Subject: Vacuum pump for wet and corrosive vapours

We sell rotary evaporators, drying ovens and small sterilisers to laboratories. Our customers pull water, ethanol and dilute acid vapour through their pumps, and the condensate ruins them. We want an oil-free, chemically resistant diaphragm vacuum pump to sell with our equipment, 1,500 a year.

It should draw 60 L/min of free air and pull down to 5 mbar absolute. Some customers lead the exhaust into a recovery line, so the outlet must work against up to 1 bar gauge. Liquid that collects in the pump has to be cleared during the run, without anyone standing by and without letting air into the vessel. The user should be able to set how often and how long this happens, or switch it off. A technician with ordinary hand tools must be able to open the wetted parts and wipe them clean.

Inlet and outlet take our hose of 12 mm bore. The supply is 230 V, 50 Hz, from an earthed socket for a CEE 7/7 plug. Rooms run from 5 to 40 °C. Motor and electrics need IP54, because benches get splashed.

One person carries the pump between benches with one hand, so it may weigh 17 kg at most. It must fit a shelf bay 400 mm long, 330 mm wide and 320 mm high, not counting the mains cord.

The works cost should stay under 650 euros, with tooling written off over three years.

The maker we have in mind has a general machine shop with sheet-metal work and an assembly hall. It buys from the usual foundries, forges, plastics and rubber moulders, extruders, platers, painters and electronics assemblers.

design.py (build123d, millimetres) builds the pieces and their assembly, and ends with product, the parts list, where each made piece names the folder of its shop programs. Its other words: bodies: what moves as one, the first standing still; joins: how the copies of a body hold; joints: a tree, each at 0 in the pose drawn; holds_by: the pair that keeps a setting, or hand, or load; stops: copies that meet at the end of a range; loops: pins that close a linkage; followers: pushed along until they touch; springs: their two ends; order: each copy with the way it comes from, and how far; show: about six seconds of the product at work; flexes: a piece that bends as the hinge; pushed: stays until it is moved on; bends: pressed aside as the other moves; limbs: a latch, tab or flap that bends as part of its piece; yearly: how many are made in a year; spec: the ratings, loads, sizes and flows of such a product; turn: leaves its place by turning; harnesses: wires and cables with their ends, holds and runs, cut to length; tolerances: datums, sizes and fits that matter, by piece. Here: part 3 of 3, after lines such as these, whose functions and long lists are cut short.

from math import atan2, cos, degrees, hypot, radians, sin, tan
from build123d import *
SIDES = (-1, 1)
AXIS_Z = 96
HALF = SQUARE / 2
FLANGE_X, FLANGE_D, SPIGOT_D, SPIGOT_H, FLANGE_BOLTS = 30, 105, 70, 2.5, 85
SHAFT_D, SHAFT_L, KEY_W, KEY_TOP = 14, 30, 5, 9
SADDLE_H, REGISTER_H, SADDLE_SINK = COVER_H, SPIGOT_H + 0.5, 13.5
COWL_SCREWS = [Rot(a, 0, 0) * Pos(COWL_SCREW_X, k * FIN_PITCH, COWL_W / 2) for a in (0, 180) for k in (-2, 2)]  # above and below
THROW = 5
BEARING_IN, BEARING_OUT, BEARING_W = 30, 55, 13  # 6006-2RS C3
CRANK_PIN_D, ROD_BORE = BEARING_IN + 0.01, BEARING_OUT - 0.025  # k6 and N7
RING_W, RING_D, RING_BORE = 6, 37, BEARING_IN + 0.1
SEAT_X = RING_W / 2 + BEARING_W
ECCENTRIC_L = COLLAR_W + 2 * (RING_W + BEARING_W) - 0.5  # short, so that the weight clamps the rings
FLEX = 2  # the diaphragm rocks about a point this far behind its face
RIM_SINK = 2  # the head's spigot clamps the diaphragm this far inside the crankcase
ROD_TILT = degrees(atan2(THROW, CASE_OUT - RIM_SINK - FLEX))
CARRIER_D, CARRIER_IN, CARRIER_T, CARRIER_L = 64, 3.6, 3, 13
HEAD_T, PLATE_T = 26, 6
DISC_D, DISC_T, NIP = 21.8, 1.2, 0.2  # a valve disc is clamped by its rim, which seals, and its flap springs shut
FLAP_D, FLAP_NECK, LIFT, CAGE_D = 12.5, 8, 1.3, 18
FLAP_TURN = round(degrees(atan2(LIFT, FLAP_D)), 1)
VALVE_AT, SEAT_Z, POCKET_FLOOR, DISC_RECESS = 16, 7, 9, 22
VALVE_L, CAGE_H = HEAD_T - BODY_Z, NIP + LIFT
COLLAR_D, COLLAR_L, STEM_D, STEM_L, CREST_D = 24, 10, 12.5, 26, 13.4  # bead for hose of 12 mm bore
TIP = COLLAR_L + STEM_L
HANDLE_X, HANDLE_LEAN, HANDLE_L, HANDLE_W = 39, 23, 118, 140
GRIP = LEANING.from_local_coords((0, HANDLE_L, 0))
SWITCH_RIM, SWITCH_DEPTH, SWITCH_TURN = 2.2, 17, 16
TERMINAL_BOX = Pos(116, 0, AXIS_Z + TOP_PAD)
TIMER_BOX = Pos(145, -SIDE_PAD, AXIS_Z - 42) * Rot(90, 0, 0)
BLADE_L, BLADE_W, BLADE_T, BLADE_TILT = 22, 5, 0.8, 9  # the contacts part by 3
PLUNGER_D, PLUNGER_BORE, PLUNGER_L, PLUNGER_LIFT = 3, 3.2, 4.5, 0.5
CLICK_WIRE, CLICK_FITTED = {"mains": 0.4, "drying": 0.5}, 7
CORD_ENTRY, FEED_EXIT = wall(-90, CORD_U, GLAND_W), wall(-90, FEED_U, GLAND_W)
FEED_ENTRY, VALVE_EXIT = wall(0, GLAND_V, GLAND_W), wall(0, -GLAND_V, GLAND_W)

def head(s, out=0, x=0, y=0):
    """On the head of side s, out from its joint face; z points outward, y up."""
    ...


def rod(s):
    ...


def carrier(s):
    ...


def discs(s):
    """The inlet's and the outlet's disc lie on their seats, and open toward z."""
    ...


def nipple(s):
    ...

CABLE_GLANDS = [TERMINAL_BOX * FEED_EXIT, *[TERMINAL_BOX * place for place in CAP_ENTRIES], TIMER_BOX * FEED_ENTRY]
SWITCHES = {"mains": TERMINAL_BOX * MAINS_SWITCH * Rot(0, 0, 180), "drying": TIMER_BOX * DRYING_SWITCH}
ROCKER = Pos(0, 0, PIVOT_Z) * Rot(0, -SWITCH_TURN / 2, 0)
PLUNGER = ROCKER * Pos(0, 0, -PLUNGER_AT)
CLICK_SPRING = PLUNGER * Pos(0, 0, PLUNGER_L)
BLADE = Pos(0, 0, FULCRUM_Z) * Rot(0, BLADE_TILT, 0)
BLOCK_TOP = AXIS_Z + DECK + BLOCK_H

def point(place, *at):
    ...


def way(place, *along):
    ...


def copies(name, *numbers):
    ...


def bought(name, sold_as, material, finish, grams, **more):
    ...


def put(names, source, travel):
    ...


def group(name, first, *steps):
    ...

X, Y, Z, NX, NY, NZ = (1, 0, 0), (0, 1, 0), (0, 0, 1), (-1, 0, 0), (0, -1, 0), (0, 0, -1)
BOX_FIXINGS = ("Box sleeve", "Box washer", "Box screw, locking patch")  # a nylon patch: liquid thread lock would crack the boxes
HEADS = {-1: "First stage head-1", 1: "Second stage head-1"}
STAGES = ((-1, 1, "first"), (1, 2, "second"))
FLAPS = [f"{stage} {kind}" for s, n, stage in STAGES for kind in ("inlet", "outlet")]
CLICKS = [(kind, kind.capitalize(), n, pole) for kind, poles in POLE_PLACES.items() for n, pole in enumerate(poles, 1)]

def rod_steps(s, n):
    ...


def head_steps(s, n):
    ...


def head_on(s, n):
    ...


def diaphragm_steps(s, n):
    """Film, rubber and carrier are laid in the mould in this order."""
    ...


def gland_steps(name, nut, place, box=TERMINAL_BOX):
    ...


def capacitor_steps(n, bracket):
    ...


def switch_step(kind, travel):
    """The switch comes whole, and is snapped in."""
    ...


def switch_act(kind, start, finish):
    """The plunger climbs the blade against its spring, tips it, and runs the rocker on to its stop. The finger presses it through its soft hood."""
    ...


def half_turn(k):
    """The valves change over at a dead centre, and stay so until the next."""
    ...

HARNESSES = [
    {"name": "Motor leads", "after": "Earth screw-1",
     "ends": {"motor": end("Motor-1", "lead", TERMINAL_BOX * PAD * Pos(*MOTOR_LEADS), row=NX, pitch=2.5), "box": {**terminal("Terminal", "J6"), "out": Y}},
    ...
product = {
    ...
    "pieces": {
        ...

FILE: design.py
        **bought("Box sleeve", "compression limiter for M4, 6 x 3.8, zinc-plated steel", "steel", "zinc steel", 0.4),
        **bought("Handle washer", "large washer ISO 7093 M5, 15 x 1.2, black", "steel", "blackened steel", 1.4),
        **bought("Disc spring", "disc spring DIN 2093 A, 10 x 5.2 x 0.5, 325 N", "spring steel 51CrV4", "steel", 0.22, flexible=True),
        **{name: {"bought": f"ORING {size}", "material": "rubber FFKM"} for name, size in {
            "Inlet valve O-ring": "22.5x2", "Outlet valve O-ring": "20.5x2", "Port O-ring": "14.7x1.5", "Tube O-ring": "13.7x1.5", "Vent O-ring": "10x1.5"}.items()},
        **{name: {"bought": standard} for name, standard in {
            "Motor screw, thread lock": "ISO10642 M6x20", "Saddle screw, thread lock": "ISO4762 M5x16", "Weight screw, thread lock": "ISO4762 M5x16", "Shaft screw, thread lock": "ISO4762 M5x40",
            "Head screw, thread lock": "ISO7045 M5x40", "Inner screw": "ISO7045 M5x16", "Block screw, thread lock": "ISO7380 M5x20", "Handle screw, thread lock": "ISO7380 M5x25",
            "Cover screw, thread lock": "ISO7045 M3x10", "Cowl screw": "ISO7045 M4x10", "Bracket screw, thread lock": "ISO7045 M4x10", "Box screw, locking patch": "ISO7045 M4x10", "Earth screw": "ISO7045 M4x10",
            "Lid screw": "TAPPING 3.5x16", "Board screw": "TAPPING 2.9x9.5", "Cowl washer": "DIN137 M4", "Box washer": "DIN137 M4", "Inner washer": "DIN137 M5", "Capacitor washer": "DIN137 M8", "Capacitor nut": "ISO4032 M8"}.items()},
    },
    "bodies": {
        "frame": ["Crankcase-1"],
        "crank": ["Motor shaft-1", "Eccentric-1", "Counterweight-1", "Weight screw, thread lock-1", "Shaft screw, thread lock-1", *copies("Spacer ring", 1, 2), *copies("Bearing inner ring", 1, 2)],
        **{f"{stage} rod": [f"{name}-{n}" for name in ("Connecting rod", "Bearing outer ring", "Circlip", "Shim", "Diaphragm carrier")] for s, n, stage in STAGES},
        "mains rocker": ["Mains rocker-1", *copies("Mains plunger spring", 1, 2)],
        "drying rocker": ["Drying rocker-1", "Drying plunger spring-1"],
        **{f"{kind} {part} {n}": [f"{name} {part}-{n}"] for kind, name, n, pole in CLICKS for part in ("plunger", "contact blade")},
    },
    "joins": [
        *[[f"Bearing inner ring-{n}", "Eccentric-1", "press"] for n in (1, 2)],
        *[[f"Bearing outer ring-{n}", f"Connecting rod-{n}", "press"] for n in (1, 2)],
        *[[f"Diaphragm-{n}", f"{insert}-{n}", "overmould"] for n in (1, 2) for insert in ("Diaphragm film", "Diaphragm carrier")],
        *[[f"Saddle pin-{n}", piece, "press"] for n in (1, 2) for piece in ("Motor saddle-1", "Crankcase-1")],
        *[[f"Grip ring-{n}", "Link tube-1", "clamp"] for n in (1, 2)],
        ["Mains switch-1", "Terminal box-1", "snap"],
        ["Drying switch-1", "Timer box-1", "snap"],
    ],
    "joints": [
        {"name": "motor", "type": "hinge", "on": "frame", "moves": "crank", "at": [FLANGE_X, 0, AXIS_Z], "axis": X},
        # No guide: the diaphragm's web bends, and the crank alone sets stroke and rock
        *[{"name": f"{stage} diaphragm", "type": "turn-slide", "on": "frame", "moves": f"{stage} rod", "at": point(head(s, -RIM_SINK - FLEX)), "axis": Y, "about": X, "flexes": f"Diaphragm-{n}",
           "range": {"slide": [-THROW - 0.2, THROW + 0.2], "turn": sorted([0, 2 * s * ROD_TILT])}} for s, n, stage in STAGES],
        *[{"name": f"{kind} switch", "type": "hinge", "on": "frame", "moves": f"{kind} rocker", "at": point(place * ROCKER), "axis": way(place, 0, 1, 0), "range": [0, SWITCH_TURN],
           "holds_by": [f"{kind.capitalize()} plunger-1", f"{kind.capitalize()} contact blade-1"]} for kind, place in SWITCHES.items()],
        *[{"name": f"{kind} contact blade {n}", "type": "hinge", "on": "frame", "moves": f"{kind} contact blade {n}", "at": point(pole * BLADE), "axis": way(pole, *NY), "range": [0, 2 * BLADE_TILT],
           "holds_by": [f"{name} plunger-{n}", f"{name} contact blade-{n}"]} for kind, name, n, pole in CLICKS],
        *[{"name": f"{kind} plunger {n}", "type": "slide", "on": f"{kind} rocker", "moves": f"{kind} plunger {n}", "at": point(pole * PLUNGER), "axis": way(pole * PLUNGER), "range": [0, PLUNGER_LIFT]}
          for kind, name, n, pole in CLICKS],
    ],
    "stops": [{"joint": f"{kind} switch", "at": at, "between": [f"{kind.capitalize()} rocker-1", f"{kind.capitalize()} switch-1"]} for kind in SWITCHES for at in (0, SWITCH_TURN)],
    "followers": [
        *[{"joint": f"{kind} contact blade {n}", "between": [f"{name} contact blade-{n}", f"{name} rocker-1"], "pushed": True} for kind, name, n, pole in CLICKS],
        *[{"joint": f"{kind} plunger {n}", "between": [f"{name} plunger-{n}", f"{name} contact blade-{n}"], "toward": -1} for kind, name, n, pole in CLICKS],
    ],
    "springs": [{"copy": f"{name} plunger spring-{n}", "from": [f"{kind} plunger {n}", point(pole * CLICK_SPRING)], "to": [f"{kind} rocker", point(pole * CLICK_SPRING, 0, 0, CLICK_FITTED)]}
                for kind, name, n, pole in CLICKS],
    "limbs": [{"name": name, "of": f"Valve disc-{n}", "box": [[-FLAP_D / 2 - 0.05, -FLAP_D / 2, -0.1], [FLAP_D / 2 + 0.05, FLAP_D / 2 + 0.05, DISC_T + 0.1]],
               "at": point(place, 0, -FLAP_D / 2, DISC_T / 2), "axis": way(place, *X), "range": [0, FLAP_TURN]}
              for n, (name, place) in enumerate(zip(FLAPS, (*discs(-1), *discs(1))), 1)],
    "loops": [{"between": [f"{stage} rod", "crank"], "at": point(rod(s), 0, 0, RING_W / 2 + BEARING_W / 2), "axis": X} for s, n, stage in STAGES],
    "bends": [[f"{skin}-{n}", f"Diaphragm carrier-{n}"] for n in (1, 2) for skin in ("Diaphragm", "Diaphragm film")],  # bonded, so pulled as well as pushed
    "order": [  # diaphragms, fittings, nuts, feet and vent valve are screwed in along their way
        {"put": ["Crankcase-1"]},
        group("drive", ["Motor-1", "Motor shaft-1"], put("Motor saddle-1", NX, 80), put(copies("Motor screw, thread lock", 1, 2, 3, 4), NX, 40),
              group("eccentric", "Eccentric-1", rod_steps(-1, 1), put("@rod 1", NX, 50), put("Spacer ring-1", NX, 35), rod_steps(1, 2), put("@rod 2", NX, 30),
                    put("Spacer ring-2", NX, 15), put("Counterweight-1", NX, 10), put("Weight screw, thread lock-1", NX, 20)),
              put("@eccentric", NX, 40), put("Shaft screw, thread lock-1", NX, 40)),
        put("@drive", X, 110),
        put(copies("Saddle screw, thread lock", 1, 2, 3, 4), X, 20), put(copies("Saddle pin", 1, 2), X, 20),  # the screws are tightened once the pins are in
        *diaphragm_steps(-1, 1), *diaphragm_steps(1, 2),
        head_steps(-1, 1), *head_on(-1, 1),
        put("Link tube-1", Y, 30),
        head_steps(1, 2), *head_on(1, 2),
        put("Front cover-1", NX, 20), put(copies("Cover screw, thread lock", 1, 2), NZ, 15), put(copies("Cover screw, thread lock", 3, 4), Z, 15),
        put("Fan cowl-1", X, 50), *[put(f"Cowl {part}-{n}", way(place), 15) for n, place in enumerate(COWL_SCREWS, 1) for part in ("washer", "screw")],
        put(copies("Foot spacer", 1, 2, 3, 4), NZ, 10), *[put([f"Rubber foot-{n}", f"Foot stud-{n}"], NZ, 25) for n in (1, 2, 3, 4)],
        *capacitor_steps(1, "Near bracket-1"), *capacitor_steps(2, "Far bracket-1"), put(copies("Bracket screw, thread lock", 1, 2, 3, 4), Z, 15),
        group("terminal box", "Terminal box-1", *gland_steps("Cord gland-1", "Cord gland nut-1", TERMINAL_BOX * CORD_ENTRY),
              *[step for n in (1, 2, 3) for step in gland_steps(f"Cable gland-{n}", f"Gland nut-{n}", CABLE_GLANDS[n - 1])]),
        put("Terminal box gasket-1", Z, 35), put("@terminal box", Z, 40), *[put(copies(name, 1, 2, 3, 4), Z, 45) for name in BOX_FIXINGS],
        put("Terminal board-1", Z, 35), put(copies("Board screw", 1, 2, 3, 4), Z, 35),
        switch_step("mains", 30), put("Earth lock washer-1", Z, 15), put("Earth screw-1", Z, 25),
        group("timer box", "Timer box-1", *gland_steps("Cable gland-4", "Gland nut-4", CABLE_GLANDS[3], TIMER_BOX), *gland_steps("Lead gland-1", "Gland nut-5", TIMER_BOX * VALVE_EXIT, TIMER_BOX)),
        put("Timer box gasket-1", NY, 10), put("@timer box", NY, 40), *[put(copies(name, 5, 6, 7, 8), NY, 45) for name in BOX_FIXINGS],
        put("Timer board-1", NY, 35), put(copies("Board screw", 5, 6, 7, 8), NY, 35),
        switch_step("drying", 27),
        put(["Mains plug-1", "Mains plug pins-1"], Y, 50),
        put("Lid gasket-1", Z, 10), put("Terminal lid-1", Z, 15), put(copies("Lid screw", 1, 2, 3, 4), Z, 20),
        put("Lid gasket-2", NY, 10), put("Timer lid-1", NY, 15), put(copies("Lid screw", 5, 6, 7, 8), NY, 20),
        put(copies("Handle block", 1, 2), Z, 15), put(copies("Block screw, thread lock", 1, 2), Z, 25), put("Handle-1", Z, 30),
        put(copies("Handle washer", 1, 2), Z, 10), put(copies("Handle screw, thread lock", 1, 2), Z, 35),
    ],
    "harnesses": HARNESSES,
    "tolerances": {
        "Eccentric": {"features": [{"at": [-CRANK_PIN_D / 2, 0, ECCENTRIC_L / 2], "size": [-0.005, 0.005], "ra": 0.8}, {"at": [-THROW, SHAFT_D / 2, ECCENTRIC_L / 2], "size": "H7"}]},
        "Connecting rod": {"features": [{"at": [-ROD_BORE / 2, 0, SEAT_X - BEARING_W / 2], "size": [-0.014, 0.011]}]},
        "Motor saddle": {"features": [{"at": [SPIGOT_D / 2, 0, -REGISTER_H / 2], "size": "H7"}]},
        **{name[:-2]: {"datums": [[0, HALF - 5, HEAD_T]], "features": [{"at": [DISC_D / 2 - 1, t * VALVE_AT, SEAT_Z], "place": 0.04} for t in SIDES]} for name in HEADS.values()},
        **{f"{kind} valve body": {"datums": [[DISC_D / 2 - 1, 0, 0]], "features": [{"at": [DISC_D / 2 - 1, 0, VALVE_L], "place": 0.03}]} for kind in ("Inlet", "Outlet")},
    },
    "spec": {
        "size": [331, 291, 287], "grams": 14800, "volts": 230, "watts": 270, "rpm": 1400, "bar": 1, "range_c": [5, 40], "celsius": [5, 40],
        "ip": 54,  # motor and boxes; the crankcase, with its sealed bearings, breathes through the joints of cover and saddle
        "wetted": [*HEADS.values(), "Link tube-1", "Vent valve-1", "Vent O-ring-1", *[f"{name}-{n}" for name in ("Valve disc", "Port O-ring") for n in (1, 2, 3, 4)],
                   *[f"{name}-{n}" for name in ("Diaphragm film", "Inlet valve body", "Outlet valve body", "Hose nipple", "Elbow", "Inlet valve O-ring", "Outlet valve O-ring", "Tube O-ring") for n in (1, 2)]],
        "meets": ["water", "ethanol", "acid"],
        "mates": [[name, "G3/8"] for name in HEADS.values()],
        # The four valves open in turns, two at a time; the path is given with all open
        "flows": [{"of": "air", "bar": 1, "in": point(nipple(-1), 0, 0, TIP - 2), "out": point(nipple(1), 0, 0, TIP - 2), "bore": 6,
                   "open": dict.fromkeys(FLAPS, FLAP_TURN), "shut": dict.fromkeys(FLAPS, 0)}],
        "loads": [{"on": "Handle-1", "newtons": 145, "way": Z, "at": point(Pos(HANDLE_X, 0, BLOCK_TOP) * Pos(GRIP))}, *[{"in": name, "bar": 1} for name in HEADS.values()],
                  {"on": "Hose nipple-1", "newtons": 80, "way": X, "at": point(nipple(-1), 0, 0, TIP)},
                  {"on": "Diaphragm carrier-2", "newtons": 800, "way": NY, "at": point(carrier(1), 0, 0, -CARRIER_IN)}],
        "acts": [
            {"act": "lift", "mate": "bench", "grip": "Handle-1", "at": point(Pos(HANDLE_X, 0, BLOCK_TOP) * Pos(GRIP)), "by": ["weight"], "curve": [[0, 0], [2, 145], [100, 145]], "source": "data sheet, 14.8 kg"},
            {"act": "hose on barb", "mate": "hose 12", "grip": "Hose nipple-1", "at": point(nipple(-1), 0, 0, TIP - 5), "hold": "Crankcase-1", "by": ["stretch of the hose over the bead"],
             "curve": [[0, 0], [4, 45], [9, 35], [STEM_L - 1, 55], [STEM_L, 80]], "source": "worked"},
            switch_act("mains", 0, SWITCH_TURN), switch_act("drying", 0, SWITCH_TURN), switch_act("drying", SWITCH_TURN, 0), switch_act("mains", SWITCH_TURN, 0),
            {"act": "hose off barb", "mate": "hose 12", "grip": "Hose nipple-1", "at": point(nipple(-1), 0, 0, TIP - 5), "hold": "Crankcase-1", "by": ["stretch of the hose over the bead"],
             "curve": [[0, 0], [1, 75], [STEM_L - 9, 45], [STEM_L, 0]], "source": "worked"},
        ],
    },
    "show": [
        {"move": {"mains switch": SWITCH_TURN}, "seconds": 0.5},
        {"move": {"drying switch": SWITCH_TURN}, "seconds": 0.5},
        *[step for k in range(6) for step in half_turn(k)],
    ],
}
